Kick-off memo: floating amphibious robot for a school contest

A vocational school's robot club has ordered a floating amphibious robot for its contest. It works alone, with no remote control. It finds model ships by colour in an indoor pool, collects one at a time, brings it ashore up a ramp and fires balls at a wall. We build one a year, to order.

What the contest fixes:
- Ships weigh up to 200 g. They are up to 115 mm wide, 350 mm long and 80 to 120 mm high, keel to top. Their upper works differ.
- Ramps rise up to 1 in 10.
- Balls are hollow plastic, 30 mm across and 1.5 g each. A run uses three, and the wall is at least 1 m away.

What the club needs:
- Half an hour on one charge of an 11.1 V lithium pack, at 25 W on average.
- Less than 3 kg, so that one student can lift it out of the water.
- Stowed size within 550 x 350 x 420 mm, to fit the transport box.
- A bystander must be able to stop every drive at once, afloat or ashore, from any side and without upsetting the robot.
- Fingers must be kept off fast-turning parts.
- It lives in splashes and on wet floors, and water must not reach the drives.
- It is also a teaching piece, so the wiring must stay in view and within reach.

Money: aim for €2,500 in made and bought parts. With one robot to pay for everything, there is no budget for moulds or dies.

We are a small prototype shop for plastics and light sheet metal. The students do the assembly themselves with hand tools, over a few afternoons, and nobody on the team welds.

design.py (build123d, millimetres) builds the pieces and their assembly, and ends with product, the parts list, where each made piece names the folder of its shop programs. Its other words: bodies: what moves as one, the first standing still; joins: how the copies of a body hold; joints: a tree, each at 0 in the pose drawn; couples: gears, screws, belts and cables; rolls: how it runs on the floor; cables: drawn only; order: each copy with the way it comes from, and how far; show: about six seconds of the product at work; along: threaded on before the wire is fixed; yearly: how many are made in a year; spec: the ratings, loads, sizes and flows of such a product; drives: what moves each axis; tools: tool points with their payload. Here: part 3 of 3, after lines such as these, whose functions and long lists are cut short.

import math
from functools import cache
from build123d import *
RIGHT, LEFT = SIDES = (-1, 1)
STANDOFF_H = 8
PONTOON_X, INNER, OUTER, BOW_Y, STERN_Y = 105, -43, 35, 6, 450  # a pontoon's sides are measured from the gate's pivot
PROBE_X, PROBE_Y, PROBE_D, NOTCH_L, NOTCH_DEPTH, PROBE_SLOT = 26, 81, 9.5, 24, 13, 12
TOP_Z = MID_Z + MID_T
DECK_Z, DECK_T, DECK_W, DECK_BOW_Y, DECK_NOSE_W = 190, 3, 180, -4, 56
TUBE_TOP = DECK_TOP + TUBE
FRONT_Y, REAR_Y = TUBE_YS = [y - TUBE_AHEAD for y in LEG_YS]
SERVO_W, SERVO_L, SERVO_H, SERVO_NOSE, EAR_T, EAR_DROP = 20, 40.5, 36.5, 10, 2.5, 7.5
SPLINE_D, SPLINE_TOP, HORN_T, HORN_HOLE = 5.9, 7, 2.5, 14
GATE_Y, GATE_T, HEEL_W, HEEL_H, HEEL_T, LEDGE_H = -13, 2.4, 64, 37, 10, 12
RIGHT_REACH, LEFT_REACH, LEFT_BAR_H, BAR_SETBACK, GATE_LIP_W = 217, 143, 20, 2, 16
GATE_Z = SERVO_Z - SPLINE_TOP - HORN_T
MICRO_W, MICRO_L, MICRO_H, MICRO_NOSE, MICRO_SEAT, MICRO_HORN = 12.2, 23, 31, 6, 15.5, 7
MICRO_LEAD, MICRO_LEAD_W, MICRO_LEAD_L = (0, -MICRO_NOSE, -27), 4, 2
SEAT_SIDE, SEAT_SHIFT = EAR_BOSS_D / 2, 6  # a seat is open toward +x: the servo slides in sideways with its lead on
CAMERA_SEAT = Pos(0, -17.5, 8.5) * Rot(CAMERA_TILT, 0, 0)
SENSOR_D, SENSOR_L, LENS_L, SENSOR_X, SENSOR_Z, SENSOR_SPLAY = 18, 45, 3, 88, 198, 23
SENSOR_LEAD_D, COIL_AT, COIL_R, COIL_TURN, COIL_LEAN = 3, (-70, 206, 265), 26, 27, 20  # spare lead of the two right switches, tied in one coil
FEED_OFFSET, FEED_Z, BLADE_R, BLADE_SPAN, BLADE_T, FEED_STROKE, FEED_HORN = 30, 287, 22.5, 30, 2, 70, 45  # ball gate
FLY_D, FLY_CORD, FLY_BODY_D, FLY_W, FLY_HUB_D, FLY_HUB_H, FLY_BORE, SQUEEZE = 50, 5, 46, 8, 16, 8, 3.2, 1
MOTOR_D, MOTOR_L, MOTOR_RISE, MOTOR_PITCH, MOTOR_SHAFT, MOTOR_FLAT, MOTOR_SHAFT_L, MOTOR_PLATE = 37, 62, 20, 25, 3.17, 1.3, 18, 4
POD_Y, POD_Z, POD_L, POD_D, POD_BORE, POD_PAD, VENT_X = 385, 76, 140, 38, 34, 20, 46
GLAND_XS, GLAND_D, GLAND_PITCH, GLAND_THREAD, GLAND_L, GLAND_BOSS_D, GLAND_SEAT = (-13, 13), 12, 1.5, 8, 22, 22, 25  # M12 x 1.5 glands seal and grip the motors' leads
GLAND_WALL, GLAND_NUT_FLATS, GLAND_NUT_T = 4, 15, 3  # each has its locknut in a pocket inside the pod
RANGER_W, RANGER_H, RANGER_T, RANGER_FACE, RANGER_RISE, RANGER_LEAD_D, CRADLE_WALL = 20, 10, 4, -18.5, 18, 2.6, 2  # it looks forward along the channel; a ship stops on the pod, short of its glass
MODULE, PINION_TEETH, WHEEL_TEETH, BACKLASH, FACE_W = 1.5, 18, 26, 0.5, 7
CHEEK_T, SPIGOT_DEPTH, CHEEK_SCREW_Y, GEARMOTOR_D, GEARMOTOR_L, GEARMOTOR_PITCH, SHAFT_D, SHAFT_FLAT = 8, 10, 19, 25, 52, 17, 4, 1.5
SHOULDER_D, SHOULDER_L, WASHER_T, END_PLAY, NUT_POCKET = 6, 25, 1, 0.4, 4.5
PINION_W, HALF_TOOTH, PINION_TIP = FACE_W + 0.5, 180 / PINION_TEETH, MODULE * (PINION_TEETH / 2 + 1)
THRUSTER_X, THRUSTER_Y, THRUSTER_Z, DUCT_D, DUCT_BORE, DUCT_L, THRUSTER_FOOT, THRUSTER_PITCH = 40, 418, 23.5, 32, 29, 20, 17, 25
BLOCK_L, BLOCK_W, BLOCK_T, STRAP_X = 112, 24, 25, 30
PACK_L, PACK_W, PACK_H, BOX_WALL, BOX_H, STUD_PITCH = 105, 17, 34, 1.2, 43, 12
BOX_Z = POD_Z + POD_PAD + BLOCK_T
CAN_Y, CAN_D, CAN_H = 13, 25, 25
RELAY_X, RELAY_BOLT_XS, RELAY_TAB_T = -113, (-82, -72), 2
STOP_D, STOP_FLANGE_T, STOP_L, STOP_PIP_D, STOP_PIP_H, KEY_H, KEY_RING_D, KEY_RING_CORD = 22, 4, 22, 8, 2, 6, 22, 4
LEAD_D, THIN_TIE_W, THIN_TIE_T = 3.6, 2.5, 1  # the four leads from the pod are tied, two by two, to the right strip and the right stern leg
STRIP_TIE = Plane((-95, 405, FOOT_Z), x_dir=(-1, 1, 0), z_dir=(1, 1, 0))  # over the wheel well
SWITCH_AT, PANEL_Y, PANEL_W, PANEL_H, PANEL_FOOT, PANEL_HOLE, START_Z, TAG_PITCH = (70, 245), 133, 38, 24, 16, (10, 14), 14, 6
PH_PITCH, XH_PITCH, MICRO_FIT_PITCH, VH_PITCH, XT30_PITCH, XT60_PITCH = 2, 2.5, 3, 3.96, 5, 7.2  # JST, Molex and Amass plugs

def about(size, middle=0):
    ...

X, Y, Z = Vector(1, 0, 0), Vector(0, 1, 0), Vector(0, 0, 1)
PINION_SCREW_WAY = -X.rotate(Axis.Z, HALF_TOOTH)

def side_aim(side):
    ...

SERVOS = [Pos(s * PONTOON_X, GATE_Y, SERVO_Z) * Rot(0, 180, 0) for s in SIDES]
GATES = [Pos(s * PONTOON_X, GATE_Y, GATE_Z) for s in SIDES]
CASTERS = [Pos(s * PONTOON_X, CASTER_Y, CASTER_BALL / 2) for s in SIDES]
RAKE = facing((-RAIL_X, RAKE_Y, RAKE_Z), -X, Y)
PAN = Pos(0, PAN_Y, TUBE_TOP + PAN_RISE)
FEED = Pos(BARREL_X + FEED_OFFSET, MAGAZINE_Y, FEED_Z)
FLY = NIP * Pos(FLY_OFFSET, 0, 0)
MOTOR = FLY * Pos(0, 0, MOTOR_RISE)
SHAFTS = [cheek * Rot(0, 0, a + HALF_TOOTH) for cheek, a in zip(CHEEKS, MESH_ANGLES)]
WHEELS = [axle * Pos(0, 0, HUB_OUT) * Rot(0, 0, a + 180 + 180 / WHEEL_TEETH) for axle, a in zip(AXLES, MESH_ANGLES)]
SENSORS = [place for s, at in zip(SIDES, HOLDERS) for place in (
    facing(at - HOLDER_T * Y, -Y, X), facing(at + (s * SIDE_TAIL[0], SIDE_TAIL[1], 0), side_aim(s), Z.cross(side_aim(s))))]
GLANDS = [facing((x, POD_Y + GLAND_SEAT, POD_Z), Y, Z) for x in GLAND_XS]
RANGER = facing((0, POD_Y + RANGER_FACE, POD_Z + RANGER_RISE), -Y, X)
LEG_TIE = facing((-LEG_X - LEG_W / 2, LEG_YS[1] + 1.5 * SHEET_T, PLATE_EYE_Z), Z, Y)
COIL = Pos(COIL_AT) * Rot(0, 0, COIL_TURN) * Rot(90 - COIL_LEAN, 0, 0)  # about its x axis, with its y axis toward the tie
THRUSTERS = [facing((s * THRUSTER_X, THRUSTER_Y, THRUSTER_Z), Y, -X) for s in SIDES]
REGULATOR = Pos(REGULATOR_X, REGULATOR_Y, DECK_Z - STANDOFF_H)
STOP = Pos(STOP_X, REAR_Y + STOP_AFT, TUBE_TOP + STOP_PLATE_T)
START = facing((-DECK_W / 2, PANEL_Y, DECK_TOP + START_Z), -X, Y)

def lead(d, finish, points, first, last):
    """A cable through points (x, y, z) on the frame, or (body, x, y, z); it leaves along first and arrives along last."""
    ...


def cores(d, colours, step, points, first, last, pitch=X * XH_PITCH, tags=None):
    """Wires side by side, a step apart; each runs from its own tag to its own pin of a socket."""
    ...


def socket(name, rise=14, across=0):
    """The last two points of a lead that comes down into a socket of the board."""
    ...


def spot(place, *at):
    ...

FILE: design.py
def coil(centre, radius, across, turns, drift, start=0):
    """Spare length, wound in upright loops; across is the level direction of their plane."""
    angles = [math.radians(start + 90 * k) for k in range(round(4 * turns) + 1)]
    return [tuple(Vector(centre) + (Vector(across).normalized() * math.sin(a) - Z * math.cos(a)) * radius + Vector(drift) * k / 4) for k, a in enumerate(angles)]


def tied_coil(side):
    """One turn of a sensor's lead; two of them meet under the tie at the top."""
    return [spot(COIL * Rot(90 * k, 0, 0), side * SENSOR_LEAD_D / 2 + k * abs(k), COIL_R, 0) for k in range(-2, 3)]


def on_side(side, points):
    return [(side * x, y, z) for x, y, z in points]


def from_the_pod(side):
    """From a gearmotor's tags out through its gland, and in a quarter turn up to the right."""
    gland, radius = GLANDS[side == LEFT] * Rot(0, 0, -55), 4 * LEAD_D
    turn = [spot(gland * Pos(radius, 0, GLAND_L) * Rot(0, a, 0), -radius, 0, 0) for a in (0, 20, 50, 90)]
    return [(side * (POD_L / 2 - GEARMOTOR_L - 3), POD_Y, POD_Z), spot(gland, 0, 0, -GLAND_THREAD - 4), spot(gland, 0, 0, GLAND_L - 8), *turn]


def up_the_stern_leg(across, layer):
    """One of the four places in the bundle, each given as -1 or 1: through the tie on the strip and the tie on the leg, and round the end of the rear tube."""
    out, up = across * LEAD_D / 2, layer * LEAD_D / 2
    return [*(spot(STRIP_TIE.location, out, LEAD_D + up, z) for z in (6, -6)), (-124 - out, 364, 106 + up), (-132 - out, 324 + up, 122 + up / 2),
            *(spot(LEG_TIE, up, LEAD_D + out, z) for z in (-12, 0, 10)), (-133 - out, 328 + up, 204), (-108 - out / 2, 334 + up, 228 + out)]


SERVO_WIRES, POWER_WIRES, DOWN = ("#5a2c1a", "#b02418", "#d2601e"), ("black", "#c0201c"), (0, 0, -1)
UP_THE_BOW_LEG = [(111, -32, 132), (119, -26, 132), (121, -8, 127), (123, 15, 116), (132, 40, 110), (131, 58, 108), (120, 70, 116), (116, 64, 145), (116, 63, 178), (110, 68, 203)]
BOW_SERVO_LEAD, MICRO_TAIL = (0, -SERVO_NOSE - 3, -33), Vector(MICRO_LEAD) - MICRO_LEAD_L * Y

# Supply rails, drivers and leads
#   11.1 V: 3S 1.5 Ah 25C pack (37 A) > XT60 > 15 A fuse > main switch > relay contact, both on XT30 and 1.5 mm2 wire. Each thinner branch has a fuse of its own.
#   Control, 1.1 A resettable fuse: the 5 V converter, and the stop circuit: the stop switch, closed only while its key is on > coils of the 30 A relay (70 mA) and of the brake relay on the board (35 mA).
#     The brake relay, a 5 A changeover, joins the launch motor to its bridge; at rest it puts 3.9 ohms, 5 W, across the motor instead.
#     The 30 A contact passes all actuator power, so pulling the key stops every drive. The Nano reads the battery's voltage behind the switch, sees the stop, and waits for a new start.
#   Actuator 11.1 V, 14 A if all stalls: three DRV8871 bridges that limit their own current (right and left drive, 1.6 A stalled; launcher, 2.9 A),
#     two thrusters (1.5 A, 2 A fuse each; their built-in drivers take a pulse from the Nano) and the servo regulator (4.8 A, 6.3 A fuse).
#   6 V, 8 A: regulator > board > buffer capacitor, two gate servos (2.3 A stalled, 1.5 A resettable fuse each) and three micro servos (0.7 A, 0.75 A each), with pulses from the Nano.
#   5 V, 1 A: converter on the board > Nano, camera (I2C, on its ribbon), channel sensor (I2C), four infrared switches, water probe and start button (inputs of the Nano).
#   Only the launch wheel has a brake; each servo has its own potentiometer.
#   Each kind of circuit has a keyed plug of its own, crimped on after threading and packed with silicone grease; the plugs aren't drawn
cables = [
    *cores(1.3, SERVO_WIRES, (0, 0, 1.3), [spot(SERVOS[0], *BOW_SERVO_LEAD), *on_side(RIGHT, UP_THE_BOW_LEG), (-92, 100, 222), (-88, 170, 221), (-80, 216, 240), (-40, 256, 236), (6, 274, 230), *socket("right gate")], -Y, DOWN),
    *cores(1.3, SERVO_WIRES, (0, 0, 1.3), [spot(SERVOS[1], *BOW_SERVO_LEAD), *UP_THE_BOW_LEG, (88, 110, 204), (76, 190, 204), (58, 236, 210), (42, 262, 224), *socket("left gate")], -Y, DOWN),
    *cores(1.3, ("white",) * 3, (1.3, 0, 0), [("rake", *spot(RAKE, *MICRO_TAIL)), (4, -12, 202), (-14, -10, 206), (-34, -10, 190), (-44, -2, 179), (-48, 8, 194), (-44, 16, 222), (-46, 50, 232), (-64, 130, 232),
                                              (-68, 214, 238), (-30, 240, 238), (8, 240, 227), *socket("rake", 12)], Z, DOWN),
    *cores(1.3, SERVO_WIRES, (1.3, 0, 0), [spot(PAN, *MICRO_TAIL), (0, 26, 229), (-12, 17, 233), (-28, 24, 241), (-36, 60, 250), (-56, 120, 238), (-62, 200, 246), (-40, 244, 244), (6, 248, 228), *socket("pan", 12)], -Y, DOWN),
    *cores(1.3, SERVO_WIRES, (1.3, 0, 0), [spot(FEED, *MICRO_TAIL), (56, 250, 254), (60, 250, 238), (44, 256, 227), *socket("ball gate", 12)], -Y, DOWN),
    *cores(1.6, POWER_WIRES, (1.9, 0, 0), [(0, CAN_Y, DECK_Z + CAN_H + 2), (7, 13, 229), (26, 16, 232), (40, 34, 230), (50, 70, 216), (62, 130, 208), (72, 200, 226), (76, 256, 232), (48, 286, 234), *socket("buffer", 20)],
           Z, DOWN, -Y * MICRO_FIT_PITCH, (10, 0, 0)),
    *cores(1.1, ("#d8d4cc",) * 4, (0, 0.8, 0.8), [("camera", *spot(PAN * CAMERA_SEAT, -20.5, 9, 40)), ("camera", -22, 40, 302), (-26, 56, 280), (-27, 64, 256), (-30, 84, 244), (-42, 120, 250), (-50, 180, 240), (-40, 226, 234), *socket("camera")],
           Y, DOWN, X * PH_PITCH),
    lead(SENSOR_LEAD_D, "#8c9094 plastic", [spot(SENSORS[0], 0, 0, 0), (-SENSOR_X, 48, SENSOR_Z), (-SENSOR_X, 58, SENSOR_Z), (-76, 76, 204), *coil((-52, 76, 232), 21, (0.3, 1, 0), 1, (4, 3, 0), 70), (-56, 150, 252),
                                *tied_coil(LEFT), (-51, 224, 232), *socket("right ahead", 16)], Y, DOWN),
    lead(SENSOR_LEAD_D, "#8c9094 plastic", [spot(SENSORS[2], 0, 0, 0), (SENSOR_X, 48, SENSOR_Z), (SENSOR_X, 58, SENSOR_Z), (74, 82, 202), (62, 150, 202), (64, 205, 206), (50, 226, 220), (24, 226, 227), (3, 230, 229), *socket("left ahead", 14)], Y, DOWN),
    lead(SENSOR_LEAD_D, "#e6e6e0 plastic", [spot(SENSORS[1], 0, 0, 0), (-102, 6, 206), (-101, 12, 220), (-111, 20, 225), (-119, 24, 213), (-123, 25, 197), (-134, 25, 190), (-143, 25, 200), (-139, 24, 216), (-128, 36, 225),
                                (-92, 110, 240), *tied_coil(RIGHT), (-62, 224, 232), *socket("right side", 16)], -side_aim(RIGHT), DOWN),
    lead(SENSOR_LEAD_D, "#e6e6e0 plastic", [spot(SENSORS[3], 0, 0, 0), (102, 6, 206), (104, 12, 222), (90, 40, 228), (74, 90, 220), (68, 190, 216), (54, 230, 226), (26, 232, 223), *socket("left side", 11)], -side_aim(LEFT), DOWN),
    lead(3.5, "black rubber", [(-PONTOON_X - PROBE_X, PROBE_Y, TOP_Z), (-137, 79, 88), (-136, 78, 102), (-122, 82, 116), (-110, 80, 145), (-104, 76, 185), (-92, 92, 212), (-66, 150, 222), (-48, 200, 230), (-36, 228, 228), *socket("probe", 13)], Z, DOWN),
    *cores(1.4, ("white", "#c0201c"), (2.5, 0, 0), [spot(START, 0, 0, -16), (-62, 146, 207), (-56, 170, 212), (-44, 216, 222), *socket("start", 12)], X, DOWN, X * PH_PITCH, (0, -TAG_PITCH, 0)),
    *cores(2, POWER_WIRES, (0, -2.4, 0), [spot(MOTOR, -MOTOR_D / 2 - 3, 0, MOTOR_L - 10), (-45, 190, 313), (-43, 192, 290), (-42, 214, 276), (-26, 260, 262), (-16, 282, 242), *socket("launcher", 20)], -X, DOWN, X * VH_PITCH, (0, -7, 0)),
    lead(LEAD_D, "#a8a8a8 plastic", [*from_the_pod(RIGHT), (-52, 440, 102), (-75, 423, 104), *up_the_stern_leg(-1, 1), (-70, 316, 244), (-52, 301, 251), *socket("right drive", 27)], X / 2 + Y, DOWN),
    lead(LEAD_D, "#707070 plastic", [*from_the_pod(LEFT), (-24, 447, 98), (-56, 443, 107), (-78, 426, 105), *up_the_stern_leg(1, 1), (-66, 320, 248), (-38, 302, 254), *socket("left drive", 28)], Y - X / 2, DOWN),
    lead(LEAD_D, "#8c9094 plastic", [spot(THRUSTERS[0], 0, THRUSTER_FOOT, 0), (-THRUSTER_X, THRUSTER_Y, 56), (-44, 425, 84), (-58, 429, 99), (-76, 422, 101), *up_the_stern_leg(-1, -1),
                                     (-72, 312, 245), (-46, 288, 258), (-16, 272, 246), *socket("right thruster", 24)], Z, DOWN),
    lead(LEAD_D, "#a8a8a8 plastic", [spot(THRUSTERS[1], 0, THRUSTER_FOOT, 0), (THRUSTER_X, THRUSTER_Y, 56), (24, 428, 92), (-24, 436, 100), (-58, 435, 100), (-79, 425, 101), *up_the_stern_leg(1, -1),
                                     (-70, 316, 251), (-40, 296, 263), (-10, 280, 244), *socket("left thruster", 22)], Z, DOWN),
    lead(RANGER_LEAD_D, "black rubber", [spot(RANGER, -RANGER_W / 2, 0, -RANGER_T / 2), (-18, 369, 94), (-STRAP_X, 371, 93), (-52, 370, 95), (-61, 372, 112), (-62, 374, 160), (-68, 356, 204), (-52, 332, 226), (-23, 298, 228), (-15, 264, 232),
                                         *socket("channel", 16)], -X, DOWN),

    *cores(3, POWER_WIRES, (3.4, 0, 0), [(-44, POD_Y, BOX_Z + BOX_WALL + PACK_H), (-48, 382, 178), (-84, 366, 200), (-90, 338, 244), (-90, 304, 266), (-85, 278, 260), *socket("battery", 36)], Z, DOWN, Y * XT60_PITCH, (6, 0, 0)),
    *cores(3, ("#c0201c",) * 2, (0, 3.4, 0), [(*SWITCH_AT, DECK_Z - 20), (71, 256, 157), (72, 277, 166), (72, 280, 191), (68, 286, 222), (30, 299, 240), (-20, 301, 237), (-58, 299, 237), *socket("main", 24)], DOWN, DOWN, X * XT30_PITCH, (0, -4, 0)),
    *cores(3, ("#c0201c",) * 2, (0, 3.4, 0), [(RELAY_X + 6, REAR_Y, TUBE_TOP + 28), (-98, 308, 259), (-72, 294, 252), *socket("contact", 26)], Z, DOWN, X * XT30_PITCH, (0, 10, 0)),
    *cores(1.6, ("#c0201c", "white"), (0, 2, 0), [(RELAY_X - 6, REAR_Y, TUBE_TOP + 28), (-128, 318, 262), (-122, 308, 272), (-106, 276, 246), (-92, 238, 232), *socket("coil", 18)], Z, DOWN, Y * MICRO_FIT_PITCH, (0, 10, 0)),
    *cores(1.6, ("#c0201c",) * 2, (0, 2, 0), [spot(STOP, 0, 0, -STOP_L), (33, 338, 191), (12, 332, 198), (-70, 330, 198), (-122, 342, 196), (-143, 334, 202), (-140, 306, 220), (-108, 262, 230), (-78, 234, 231), *socket("stop", 16)], DOWN, DOWN, tags=(TAG_PITCH, 0, 0)),
    *cores(2.2, ("black",) * 2, (0, 0, 2.5), [spot(REGULATOR, -2, -20, -18), (-80, 160, 164), (-74, 140, 170), (-62, 166, 182), (-56, 184, 198), (-54, 216, 216), (-36, 262, 228), (0, 290, 234), *socket("regulator", 20, -MICRO_FIT_PITCH / 2)], -Y, DOWN, -Y * MICRO_FIT_PITCH),
    *cores(2.2, POWER_WIRES, (0, 0, 2.5), [spot(REGULATOR, 6, -20, -18), (-72, 176, 164), (-68, 162, 171), (-56, 174, 182), (-48, 192, 198), (-46, 220, 214), (-28, 258, 226), (4, 284, 230), *socket("regulator", 18, MICRO_FIT_PITCH / 2)], -Y, DOWN, -Y * MICRO_FIT_PITCH),
]


# ---------------------------------------------------------------- order of assembly


def copies(name, count, first=1):
    return [f"{name}-{k}" for k in range(first, first + count)]


def of_side(side, name, count=1):
    """The copies of a piece on one side; those on the right are numbered first."""
    return copies(name, count, 1 if side == RIGHT else count + 1)


def named(side, name):
    return f"{'Right' if side == RIGHT else 'Left'} {name}-1"


def put(names, way, travel=30):
    return {"put": [names] if isinstance(names, str) else names, "from": list(way), "travel": travel}


def built(name, steps, way, travel):
    return [{"group": name, "steps": steps}, put(f"@{name}", way, travel)]


def drive_steps(side):
    out, word = side * X, "right" if side == RIGHT else "left"
    one = lambda name: of_side(side, name)[0]
    inner, outer = of_side(side, "Bush", 2)
    wheel = [{"put": [one("Drive wheel")]}, put(inner, -out, 15), put(outer, out, 15), put(one("Tyre"), out, 15)]
    return built(f"{word} drive", [
        {"put": [named(side, "cheek")]}, put(one("Pod seal"), -out, 10), put([one("Gearmotor"), one("Gearmotor shaft")], -out), put(of_side(side, "Gearmotor screw", 2), out, 20),
        put(one("Lip seal"), out, 20), put(one("Pinion"), out, 15), put(one("Pinion screw"), -SHAFTS[side == LEFT].x_axis.direction, 20),
        put(one("Axle nut"), -out, 15), put(one("Axle washer"), out, 10),
        *built(f"{word} wheel", wheel, out, 30), put(one("Axle screw"), out, 50)], out, 70)


def float_steps(side):
    word, ahead = "right" if side == RIGHT else "left", -Y
    one = lambda name: of_side(side, name)[0]
    gate = [{"put": [named(side, "gate")]}, put(one("Horn"), Z), put(of_side(side, "Gate screw", 2), Z), *([put("Gate lip-1", -Z)] if side == RIGHT else [])]
    return [
        {"put": [named(side, "strip")]}, put(of_side(side, "Strip screw", 4), -Z), put(of_side(side, "Servo standoff", 4), Z),
        put([one("Gate servo"), one("Gate servo spline")], Z),
        {"put": of_side(side, "Servo screw", 4)[::2], "path": [[0, 0, 10], [0, -15, 0]]}, put(of_side(side, "Servo screw", 4)[1::2], Z, 40),
        put(of_side(side, "Foot screw", 4), -Z), put(of_side(side, "Leg foot", 2), Z), put(of_side(side, "Foot nut", 4), Z, 15),
        put(of_side(side, "Leg plate", 2), Y, 15), put(of_side(side, "Leg angle", 2), Z), put(of_side(side, "Leg screw", 8), ahead, 12), put(of_side(side, "Leg nut", 8), Y, 12),
        *built(f"{word} gate", gate, -Z, 20), put(one("Horn screw"), -Z, 50),
        put(named(side, "top foam"), -Z, 60), put(one("Middle foam"), -Z), *([put("Water probe-1", -Z, 40)] if side == RIGHT else []),
        put(one("Hull lip"), -Z), put(named(side, "keel foam"), -Z), put(one("Caster seat"), -Z, 55), put([one("Caster cup"), one("Caster ball")], -Z),
        put(one("Strip cover"), Z), put(one("Bow guard"), side * X), {"put": of_side(side, "Hull tie", 2), "in_place": "tied"}]


def servo_steps(k, place):
    """The servo comes down beside its seat, and slides in with its lead under the ear's boss."""
    across, up = place.x_axis.direction, place.z_axis.direction
    return [{"put": [f"Micro servo-{k}", f"Micro servo horn-{k}"], "path": [list(across * SEAT_SHIFT), list(up * 40)]}, put(copies("Ear screw", 2, 2 * k - 1), up, 25)]


deck_steps = [
    {"put": ["Deck-1"]}, put(["Front tube-1", "Rear tube-1"], Z), put(copies("Port grommet", 2), Y, 10),
    put(["Right rail-1", "Left rail-1"], -Z), put(copies("Rail screw", 4), Z, 45), put(copies("Rail nut", 4), -Z),
    put(["Right sensor holder-1", "Left sensor holder-1"], -Y), put(copies("Holder screw", 4), Y, 45), put(copies("Holder nut", 4), -Y, 10),
    put("Camera base-1", Z), put(copies("Base screw", 2), -Z, 45), put(copies("Base nut", 2), Z),
    *built("stop", [{"put": ["Stop plate-1"]}, put(["Stop switch-1", "Stop keeper-1"], Z, 35), put("Stop switch nut-1", -Z)], Z, 35), put(copies("Stop plate screw", 2), -Z, 45), put(copies("Stop plate nut", 2), Z),
    put("Main switch-1", -Z, 40), put("Switch nut-2", Z),
    put("Start panel-1", Z), put(copies("Panel screw", 2), Z), put(copies("Panel nut", 2), -Z), put("Start button-1", -X), put("Switch nut-1", X),
    put(copies("Deck screw", 4), -Z), put(copies("Board standoff", 4), Z),
    put(copies("Regulator screw", 2), Z), put(copies("Regulator standoff", 2), -Z), put("Servo regulator-1", -Z), put(copies("Regulator screw", 2, 3), -Z),
    put("Controller board-1", Z), put(copies("Board screw", 4), Z),
    *servo_steps(2, PAN),  # ahead of the launcher, whose barrel ends close to the way of the screwdriver
    *built("launcher", [
        {"put": ["Launcher stand-1"]}, put(["Launch motor-1", "Launch motor end-1", "Launch motor shaft-1"], Z), put(copies("Launch motor screw", 2), -Z),
        *built("launch wheel", [{"put": ["Launch wheel-1"]}, put("Launch ring-1", Z, 20)], -Z, 80), put("Set screw-1", -X, 35),
        put("Guard floor-1", -Z, 50), put(copies("Guard screw", 2), -Z),
        put("Barrel-1", Z, 120), put(copies("Barrel screw", 2), Z),
        *built("magazine", [{"put": ["Magazine-1"]}, *servo_steps(3, FEED), put("Ball gate-1", X), put(copies("Hub screw", 2, 5), Z, 15)], Y, 20)], Z, 40),
    put(copies("Stand screw", 4), -Z),
    *built("rake", [
        {"put": ["Rake hub-1"]}, *servo_steps(1, RAKE), put("Rake bracket-1", -X), put(copies("Hub screw", 2), -X), put("Rake strip-1", -Y), put(copies("Rake screw", 2), -Y),
        put("Rake paddle-1", Y), put(copies("Paddle screw", 2), -Y), put(copies("Paddle nut", 2), Y)], -Y, 50),
    put(copies("Bracket screw", 2), -X), put(copies("Bracket nut", 2), X, 12), put("Buffer capacitor-1", Z),
    put("Camera bracket-1", Z), put(copies("Hub screw", 2, 3), Z),
    put("Camera-1", CAMERA_SEAT.y_axis.direction * -1), put(copies("Camera screw", 2), CAMERA_SEAT.y_axis.direction * -1),
    *(put([f"Infrared sensor-{k}", f"Sensor lens-{k}"], place.z_axis.direction) for k, place in enumerate(SENSORS, 1)), {"put": copies("Sensor tie", 4), "in_place": "tied"},
]
order = [
    {"put": ["Drive pod-1"]}, put("Pod vent-1", Y), put("Channel sensor-1", -Y),
    *({"put": of_side(s, "Gland nut"), "path": [[0, -19, 0], [s * 75, 0, 0]]} for s in SIDES), put(copies("Cable gland", 2), Y),
    *drive_steps(RIGHT), *drive_steps(LEFT),  # each lead is fed out through its slack gland ahead of its motor, and the caps are tightened last
    *(put([f"Thruster-{k}", f"Thruster propeller-{k}"], -Z) for k in (1, 2)), put(copies("Thruster screw", 4), Z),
    put("Battery block-1", Z), put("Battery box-1", Z),
    *built("right float", float_steps(RIGHT), -X, 260), *built("left float", float_steps(LEFT), X, 190), put(copies("Cheek screw", 4), Z),
    *built("deck", deck_steps, Z, 130), put(copies("Tube screw", 8), Z, 45),
    *({"put": of_side(s, "Tube nut", 4), "path": [[0, 0, -16], [0, -12, 0], [s * 80, 0, 0]]} for s in SIDES),
    put("Power relay-1", Z), put(copies("Relay screw", 2), -Z, 45), put(copies("Relay nut", 2), Z),
    put("Battery-1", Z, 50), {"put": [*copies("Battery tie", 2), "Strip tie-1", "Leg tie-1", "Coil tie-1"], "in_place": "tied"},
    put("Motor hood-1", Z, 75), put(copies("Hood screw", 2), Z),
    *(put(ball, Z, 100) for ball in copies("Ball", 3)), put("Stop key-1", Z),
]


# ---------------------------------------------------------------- product


def made(name, material, finish):
    return {name: {"folder": name.lower().replace(" ", "_"), "material": material, "finish": finish}}


def standard(size, *names, finish="stainless steel"):
    return {name: {"bought": size, "finish": finish, "material": "stainless steel 304"} for name in names}


def unit(name, sold_as, finish, grams, **more):
    return {name: {"bought": sold_as, "finish": finish, "grams": grams, **more}}


def thread(d, pitch, start, end, male=False):
    return {"male": male, "d": d, "pitch": pitch, "from": list(start), "to": list(end)}


def hinge(name, place, axis, **more):
    return {"name": name, "type": "hinge", "on": "frame", "moves": name, "at": list(place.position), "axis": list(axis), **more}


FOAM, GREEN, TAPE_GREY, DARK, BLACK = "#9fd3d6 plastic", "#4fdc5a plastic", "#a39a8c plastic", "#4a4036 paint", "#1c1c1e plastic"
SHEET, SECTION, ACETAL = "aluminium 5052-H32", "aluminium 6063-T6", "acetal (POM)"
BOW_SERVO = "standard servo 6 V, 1.6 N m, 275:1 metal gears, potentiometer, IP54"
MICRO_SERVO = "waterproof micro servo IP67, 6 V, 0.31 N m, metal gears, potentiometer, with an aluminium horn tapped M2"
GEARMOTOR = "25 mm DC gear motor 12 V, 47:1, 170 rpm, 0.2 N m rated, 0.6 N m stall, with suppression capacitor, long shaft cut to 17"
LAUNCH_MOTOR = "555 brushed DC motor 12 V, 6000 rpm, 0.02 N m rated, with suppression capacitor"
THRUSTER = "submersible ducted thruster 12 V, 28 mm propeller, 1.5 N ahead and 1.1 N astern at 6600 rpm, 0.007 N m, potted brushless motor with Hall sensors and reversing driver, 1.5 A at most"
INFRARED = "E18-D80NK infrared proximity sensor 5 V, with potted lead"
STOP_SWITCH = "magnetic kill-cord emergency stop switch 16 mm, reed contact 0.5 A, IP67, open when its ring key is pulled off with 3 N"
CASTER = "ball transfer unit (ball castor) 15 mm, plastic, with stainless support balls, 24 body, 31 flange, 70 N"
THIN_TIE = "cable tie 2.5 x 100"
STANDOFF = {"bought": "anodised hexagon standoff M3 x 8, tapped through", "finish": "aluminium", "grams": 0.3, "material": "aluminium 6061-T6",
            "threads": [thread(3, 0.5, (0, 0, 0), (0, 0, STANDOFF_H))]}
WORDS = ((RIGHT, "right"), (LEFT, "left"))

product = {
    "name": "Floating amphibious robot (autonomous catamaran boat)",
    "yearly": 1,
    "pieces": {
        **made("Deck", "PC", "clear"),
        **made("Front tube", SECTION, "aluminium"), **made("Rear tube", SECTION, "aluminium"),
        **made("Right rail", SECTION, "aluminium"), **made("Left rail", SECTION, "aluminium"),
        **made("Leg foot", SHEET, "aluminium"), **made("Leg plate", SHEET, DARK), **made("Leg angle", SHEET, "aluminium"), **made("Start panel", SHEET, DARK),
        **made("Right strip", "ABS", BLACK), **made("Left strip", "ABS", BLACK),
        **made("Right top foam", "foam", FOAM), **made("Left top foam", "foam", FOAM), **made("Middle foam", "foam", FOAM),
        **made("Right keel foam", "foam", FOAM), **made("Left keel foam", "foam", FOAM), **made("Battery block", "foam", FOAM),
        **made("Hull lip", "PET", "clear"), **made("Gate lip", "PET", "clear"), **made("Strip cover", "PET", "#a89cd0 plastic"), **made("Bow guard", "ABS", "#85858c plastic"),
        **made("Caster seat", "PETG", BLACK),
        **made("Right gate", "PA12", TAPE_GREY), **made("Left gate", "PA12", TAPE_GREY),
        **made("Rake bracket", "PA12", TAPE_GREY), **made("Rake hub", "PA12", "white plastic"), **made("Rake strip", SHEET, "aluminium"), **made("Rake paddle", "ABS", TAPE_GREY),
        **made("Camera base", "PA12", BLACK), **made("Camera bracket", "PA12", "#6a665e plastic"),
        **made("Right sensor holder", "PA12", "white plastic"), **made("Left sensor holder", "PA12", "white plastic"),
        **made("Launcher stand", "PA12", BLACK), **made("Guard floor", "ABS", BLACK), **made("Motor hood", "PA12", BLACK), **made("Barrel", "PA12", GREEN), **made("Magazine", "PA12", GREEN), **made("Ball gate", "PA12", GREEN),
        "Launch wheel": {"folder": "launch_wheel", "material": ACETAL, "finish": BLACK, "threads": [thread(3, 0.5, (-FLY_HUB_D / 2, 0, FLY_W), (FLY_HUB_D / 2, 0, FLY_W))]},
        **made("Drive pod", "PA12", "#e07890 plastic"), **made("Right cheek", "PA12", BLACK), **made("Left cheek", "PA12", BLACK),
        "Pinion": {"folder": "pinion", "material": ACETAL, "finish": "white plastic", "threads": [thread(3, 0.5, *(PINION_SCREW_WAY * r + Z * PINION_W / 2 for r in (PINION_TIP, SHAFT_D / 2)))]},
        **made("Drive wheel", "PA12", "#55585c plastic"), **made("Bush", ACETAL, "white plastic"),
        **made("Battery box", "PA12", "#1f5fa8 plastic"), **made("Stop plate", SHEET, "aluminium"), **made("Controller board", "FR4", "#a01820 plastic"),
        # Machine screws that have no locknut are bought with a nylon locking patch, which the standard names leave out
        **standard("ISO7380 M3x10", "Rail screw", "Tube screw", "Bracket screw", "Panel screw", "Base screw", "Holder screw", "Relay screw", "Stop plate screw"),
        **standard("ISO7380 M3x8", "Leg screw", "Paddle screw", "Launch motor screw"), **standard("ISO7380 M3x6", "Horn screw", "Servo screw", "Board screw", "Deck screw", "Regulator screw", "Thruster screw"),
        **standard("ISO10642 M3x10", "Foot screw"), **standard("ISO10642 M3x6", "Strip screw"),
        **standard("ISO10511 M3", "Rail nut", "Tube nut", "Leg nut", "Foot nut", "Bracket nut", "Paddle nut", "Panel nut", "Base nut", "Holder nut", "Relay nut", "Stop plate nut"),
        **standard("TAPPING 2.9x9.5", "Rake screw", "Camera screw", "Stand screw", "Guard screw", "Hood screw", "Cheek screw"), **standard("TAPPING 2.9x13", "Barrel screw"),
        **standard("TAPPING 2.2x9.5", "Gate screw", "Ear screw"), **standard("ISO4762 M2x6", "Hub screw"), **standard("ISO4026 M3x6", "Set screw"), **standard("ISO4026 M3x8", "Pinion screw"),
        **standard("ISO7089 M5", "Axle washer"), **standard("ISO4032 M5", "Axle nut"),
        **unit("Gearmotor screw", "self-sealing countersunk screw M3 x 12, A2, with an O-ring under its head", "stainless steel", 0.7, material="stainless steel 304",
               threads=[thread(3, 0.5, (0, 0, -1.9), (0, 0, -12), True)]),
        **unit("Axle screw", "shoulder screw ISO 7379 6 x 25 M5, A2, with locking patch", "stainless steel", 9, material="stainless steel 304",
               threads=[thread(5, 0.8, (0, 0, -SHOULDER_L), (0, 0, -SHOULDER_L - 9.5), True)]),
        "Servo standoff": STANDOFF, "Board standoff": STANDOFF, "Regulator standoff": STANDOFF,
        # The launch ring is drawn as fitted, with its whole section; stretching thins it by 0.4
        "Tyre": {"bought": "treaded silicone tyre 90 x 10, 40 Shore A, stretched 3% onto its rim", "finish": "black rubber", "material": "silicone"},
        "Pod seal": {"bought": "ORING 29x3", "finish": "black rubber", "material": "rubber NBR"},
        "Launch ring": {"bought": "silicone ring 34 x 5, stretched 18% onto its wheel", "finish": "#b8452c rubber", "material": "silicone"},
        **unit("Lip seal", "shaft lip seal G 4 x 8 x 2", "black rubber", 0.2, material="rubber NBR"),
        **unit("Cable gland", "GLAND M12", BLACK, 3, material="PA6"),  # IP68, with its sealing washer; it clamps leads of 3 to 6.5
        **unit("Gland nut", "gland locknut M12 x 1.5, nickel-plated brass", "nickel", 2, threads=[thread(GLAND_D, GLAND_PITCH, (0, 0, 0), (0, 0, GLAND_NUT_T))]),
        **unit("Port grommet", "open grommet for a 12.7 mm hole, bore 10", "black rubber", 0.5, material="rubber EPDM"),
        **unit("Pod vent", "self-adhesive ePTFE membrane vent patch 10 mm, IP67", "white plastic", 0.05),
        **unit("Thruster", THRUSTER, BLACK, 36, threads=[thread(3, 0.5, (x, THRUSTER_FOOT, 0), (x, THRUSTER_FOOT - 5, 0)) for x in about(THRUSTER_PITCH)]),
        **unit("Thruster propeller", THRUSTER, "#55585c plastic", 2),
        **unit("Sensor tie", "cable tie 3.6 x 100", "white plastic", 0.4, material="PA6"),
        **unit("Strip tie", THIN_TIE, "white plastic", 0.2, material="PA6"), **unit("Leg tie", THIN_TIE, "white plastic", 0.2, material="PA6"), **unit("Coil tie", THIN_TIE, "white plastic", 0.2, material="PA6"),
        **unit("Hull tie", "cable tie 3.6 x 370", "white plastic", 1.6, material="PA6"), **unit("Battery tie", "releasable cable tie 3.6 x 300", "#b8c4cc plastic", 1.3, material="PA6"),
        **unit("Gate servo", BOW_SERVO, BLACK, 52), **unit("Gate servo spline", BOW_SERVO, "brass", 3, threads=[thread(3, 0.5, (0, 0, SPLINE_TOP), (0, 0, SPLINE_TOP - 6))]),
        **unit("Horn", "two-arm horn for a 25-tooth spline", BLACK, 1.2, material="PA6-GF30"),
        **unit("Micro servo", MICRO_SERVO, "#1c3fb0 plastic", 12),
        **unit("Micro servo horn", MICRO_SERVO, "aluminium", 1.5, threads=[thread(2, 0.4, (x, 0, 0), (x, 0, -HORN_T)) for x in about(2 * MICRO_HORN)]),
        **unit("Gearmotor", GEARMOTOR, "steel", 80, threads=[thread(3, 0.5, (x, 0, 0), (x, 0, -6)) for x in about(GEARMOTOR_PITCH)]), **unit("Gearmotor shaft", GEARMOTOR, "stainless steel", 3),
        **unit("Launch motor", LAUNCH_MOTOR, "black paint", 170, threads=[thread(3, 0.5, (0, y, 0), (0, y, 6)) for y in about(MOTOR_PITCH)]),
        **unit("Launch motor end", LAUNCH_MOTOR, "zinc steel", 10), **unit("Launch motor shaft", LAUNCH_MOTOR, "steel", 2),
        **unit("Camera", "Pixy colour camera module 5 V 0.7 W", "#22221e plastic", 27),
        **unit("Infrared sensor", INFRARED, "#f09a28 plastic", 14), **unit("Sensor lens", INFRARED, "#18141c plastic", 1),
        **unit("Caster cup", CASTER, BLACK, 7.5, material="PA6"), **unit("Caster ball", CASTER, "white plastic", 2.5, material=ACETAL),
        **unit("Channel sensor", "VL53L4CD time-of-flight distance sensor module 5 V, I2C, 1 to 1200 mm, potted with its lead behind a cover glass", BLACK, 1.5),
        **unit("Water probe", "two-pin water sensor probe, potted", BLACK, 3),
        **unit("Ball", "hollow plastic ball 30 mm", "#f08020 plastic", 1.5, material="PP", prop=True),
        **unit("Battery", "lithium polymer battery 3S 11.1 V 1.5 Ah 25C, sealed, with protection board and thermistor", "#2a4a80 plastic", 120),
        **unit("Servo regulator", "potted DC-DC step-down converter, 11.1 V in, 6 V 8 A out", BLACK, 30),
        **unit("Buffer capacitor", "electrolytic capacitor 10000 uF 16 V, 25 x 25", "aluminium", 15),
        **unit("Power relay", "sealed relay 12 V, 30 A contact, with a two-hole flange", "#1c58b8 plastic", 20),
        **unit("Stop switch", STOP_SWITCH, "#e8c020 plastic", 8, threads=[thread(16, 1, (0, 0, 0), (0, 0, -12), True)]), **unit("Stop keeper", STOP_SWITCH, "zinc steel", 0.5, material="steel 1018"),
        **unit("Stop key", "ring key for the kill-cord switch, with a potted neodymium magnet", "#d81e1e plastic", 4),
        **unit("Stop switch nut", "panel nut M16 x 1", "steel", 2, threads=[thread(16, 1, (0, 0, 0), (0, 0, 3))]),
        **unit("Start button", "push button 12 mm, 2 A, IP65", "stainless steel", 6, threads=[thread(12, 0.75, (0, 0, 0), (0, 0, -9), True)]),
        **unit("Main switch", "sealed toggle switch 15 A", BLACK, 14, threads=[thread(12, 0.75, (0, 0, 0), (0, 0, 10), True)]),
        **unit("Switch nut", "panel nut M12 x 0.75", "steel", 1, threads=[thread(12, 0.75, (0, 0, 0), (0, 0, 2.5))]),
    },
    "bodies": {
        "frame": ["Deck-1"],
        **{f"{word} gate": [named(s, "gate"), *of_side(s, "Gate servo spline"), *of_side(s, "Horn"), *of_side(s, "Horn screw"), *of_side(s, "Gate screw", 2), *["Gate lip-1"] * (s == RIGHT)] for s, word in WORDS},
        "rake": ["Micro servo-1", "Rake hub-1", "Rake strip-1", "Rake paddle-1", *(c for name in ("Ear screw", "Rake screw", "Paddle screw", "Paddle nut") for c in copies(name, 2))],
        "camera": ["Micro servo horn-2", "Camera bracket-1", "Camera-1", *copies("Camera screw", 2), *copies("Hub screw", 2, 3)],
        "ball gate": ["Micro servo horn-3", "Ball gate-1", *copies("Hub screw", 2, 5)],
        "launch wheel": ["Launch motor shaft-1", "Launch wheel-1", "Launch ring-1", "Set screw-1"],
        **{f"{word} wheel": [*of_side(s, "Drive wheel"), *of_side(s, "Tyre"), *of_side(s, "Bush", 2)] for s, word in WORDS},
        **{f"{word} pinion": [*of_side(s, "Gearmotor shaft"), *of_side(s, "Pinion"), *of_side(s, "Pinion screw")] for s, word in WORDS},
        **{f"{word} caster": of_side(s, "Caster ball") for s, word in WORDS},
        **{f"{word} thruster": of_side(s, "Thruster propeller") for s, word in WORDS},
    },
    "joins": [  # glue: solvent-free epoxy on foam, film and nylon; hot melt, which peels, for sensors, probe, casters and capacitor
        *(join for k, s in enumerate(SIDES, 1) for join in (
            [named(s, "top foam"), named(s, "strip"), "glue"], [f"Middle foam-{k}", named(s, "top foam"), "glue"],
            [f"Hull lip-{k}", f"Middle foam-{k}", "glue"], [named(s, "keel foam"), f"Hull lip-{k}", "glue"],
            [f"Strip cover-{k}", named(s, "strip"), "glue"], [f"Bow guard-{k}", f"Middle foam-{k}", "glue"],
            [f"Caster seat-{k}", named(s, "keel foam"), "glue"], [f"Caster cup-{k}", f"Caster seat-{k}", "glue"],
            *([tie, named(s, piece), "tie"] for tie in of_side(s, "Hull tie", 2) for piece in ("strip", "keel foam")),
            *([sensor, named(s, "sensor holder"), "glue"] for sensor in of_side(s, "Infrared sensor", 2)),
            *([tie, other, "tie"] for tie, sensor in zip(of_side(s, "Sensor tie", 2), of_side(s, "Infrared sensor", 2)) for other in (sensor, named(s, "sensor holder"))),
            *([bush, f"Drive wheel-{k}", "press"] for bush in of_side(s, "Bush", 2)),
            [f"Lip seal-{k}", named(s, "cheek"), "glue"], [f"Port grommet-{k}", "Front tube-1", "press"],
            [f"Battery tie-{k}", "Drive pod-1", "tie"], [f"Battery tie-{k}", "Battery box-1", "tie"])),
        ["Battery block-1", "Drive pod-1", "glue"], ["Battery box-1", "Battery block-1", "glue"], ["Water probe-1", "Middle foam-1", "glue"],
        ["Gate lip-1", "Right gate-1", "glue"], ["Magazine-1", "Barrel-1", "glue"], ["Buffer capacitor-1", "Deck-1", "glue"], ["Pod vent-1", "Drive pod-1", "glue"],
        ["Channel sensor-1", "Drive pod-1", "glue"], ["Strip tie-1", "Right strip-1", "tie"], ["Leg tie-1", "Leg plate-2", "tie"],
        ["Stop keeper-1", "Stop switch-1", "glue"], ["Stop key-1", "Stop keeper-1", "magnet"],  # the keeper comes potted into its switch
    ],
    "joints": [
        hinge("right gate", GATES[0], -Z, range=[0, 180]),
        hinge("left gate", GATES[1], Z, range=[0, 180], after={"right gate": 90, "rake": 100}),
        hinge("rake", RAKE, -X, range=[-60, 120], after={"right gate": 90, "left gate": 90}),  # only its swing aft needs the gates open
        hinge("camera", PAN, Z, range=[-80, 45]),  # further to the left, its board would meet the barrel
        hinge("ball gate", FEED, Z, range=[0, FEED_STROKE]),
        hinge("launch wheel", FLY, -Z),
        *(hinge(f"{word} thruster", place, -Y) for place, (s, word) in zip(THRUSTERS, WORDS)),
        *(hinge(f"{word} {name}", places[k], X) for k, (s, word) in enumerate(WORDS) for name, places in (("wheel", WHEELS), ("pinion", SHAFTS), ("caster", CASTERS))),
    ],
    "couples": [{"follows": f"{word} pinion", "drive": f"{word} wheel", "ratio": -WHEEL_TEETH / PINION_TEETH, "between": [f"Pinion-{k}", f"Drive wheel-{k}"]} for k, (s, word) in enumerate(WORDS, 1)],
    "drives": [
        *({"joint": f"{word} gate", "by": [f"Gate servo-{k}", f"Gate servo spline-{k}"], "rated": 0.54, "peak": 1.6, "speed": 324} for k, (s, word) in enumerate(WORDS, 1)),
        *({"joint": joint, "by": [f"Micro servo-{k}", f"Micro servo horn-{k}"][::way], "rated": 0.1, "peak": 0.31, "speed": 333} for k, joint, way in ((1, "rake", -1), (2, "camera", 1), (3, "ball gate", 1))),
        *({"joint": f"{word} thruster", "by": [f"Thruster-{k}", f"Thruster propeller-{k}"], "rated": 0.007, "peak": 0.012, "speed": 39600} for k, (s, word) in enumerate(WORDS, 1)),
        {"joint": "launch wheel", "by": ["Launch motor-1", "Launch motor shaft-1"], "rated": 0.02, "peak": 0.05, "speed": 33000},  # this and the wheels: at 11.1 V, through their bridges
        *({"joint": f"{word} wheel", "by": [f"Gearmotor-{k}", f"Gearmotor shaft-{k}"], "rated": 0.26, "peak": 0.66, "speed": 650} for k, (s, word) in enumerate(WORDS, 1)),
    ],
    "rolls": {"along": [0, -1, 0], "wheels": [[f"{word} {name}", f"{piece}-{k}"] for k, (s, word) in enumerate(WORDS, 1) for name, piece in (("wheel", "Tyre"), ("caster", "Caster ball"))]},
    "tools": [{"on": "Right gate-1", "at": [0, GATE_Y - HEEL_T / 2 + BAR_SETBACK + GATE_T, GATE_Z - HEEL_H + 10], "payload_kg": 0.2}],  # the gates push the ship and don't lift it
    "cables": cables,
    "order": order,
    "show": [
        {"move": {"camera": -50, "rake": 110}, "seconds": 0.7},
        {"move": {"camera": 40, "right gate": 100}, "seconds": 0.6},
        {"move": {"camera": 0, "left gate": 100, "roll": 100, "right thruster": 720, "left thruster": 720}, "seconds": 0.8},
        {"move": {"rake": -45, "roll": 160, "right thruster": 1440, "left thruster": 1080}, "seconds": 0.7},
        {"move": {"rake": 110}, "seconds": 0.5},
        {"move": {"left gate": 0}, "seconds": 0.4},
        {"move": {"right gate": 0}, "seconds": 0.4},
        {"move": {"rake": 0, "roll": 300}, "seconds": 0.9},
        {"move": {"launch wheel": 1440, "ball gate": FEED_STROKE}, "seconds": 0.5, "steady": True},
        {"move": {"launch wheel": 2880, "ball gate": 0}, "seconds": 0.5, "steady": True},
    ],
    "spec": {"grams": 2100, "volts": 11.1, "watts": 25, "run_hours": 0.5, "use": "indoor pool, wet"},
}
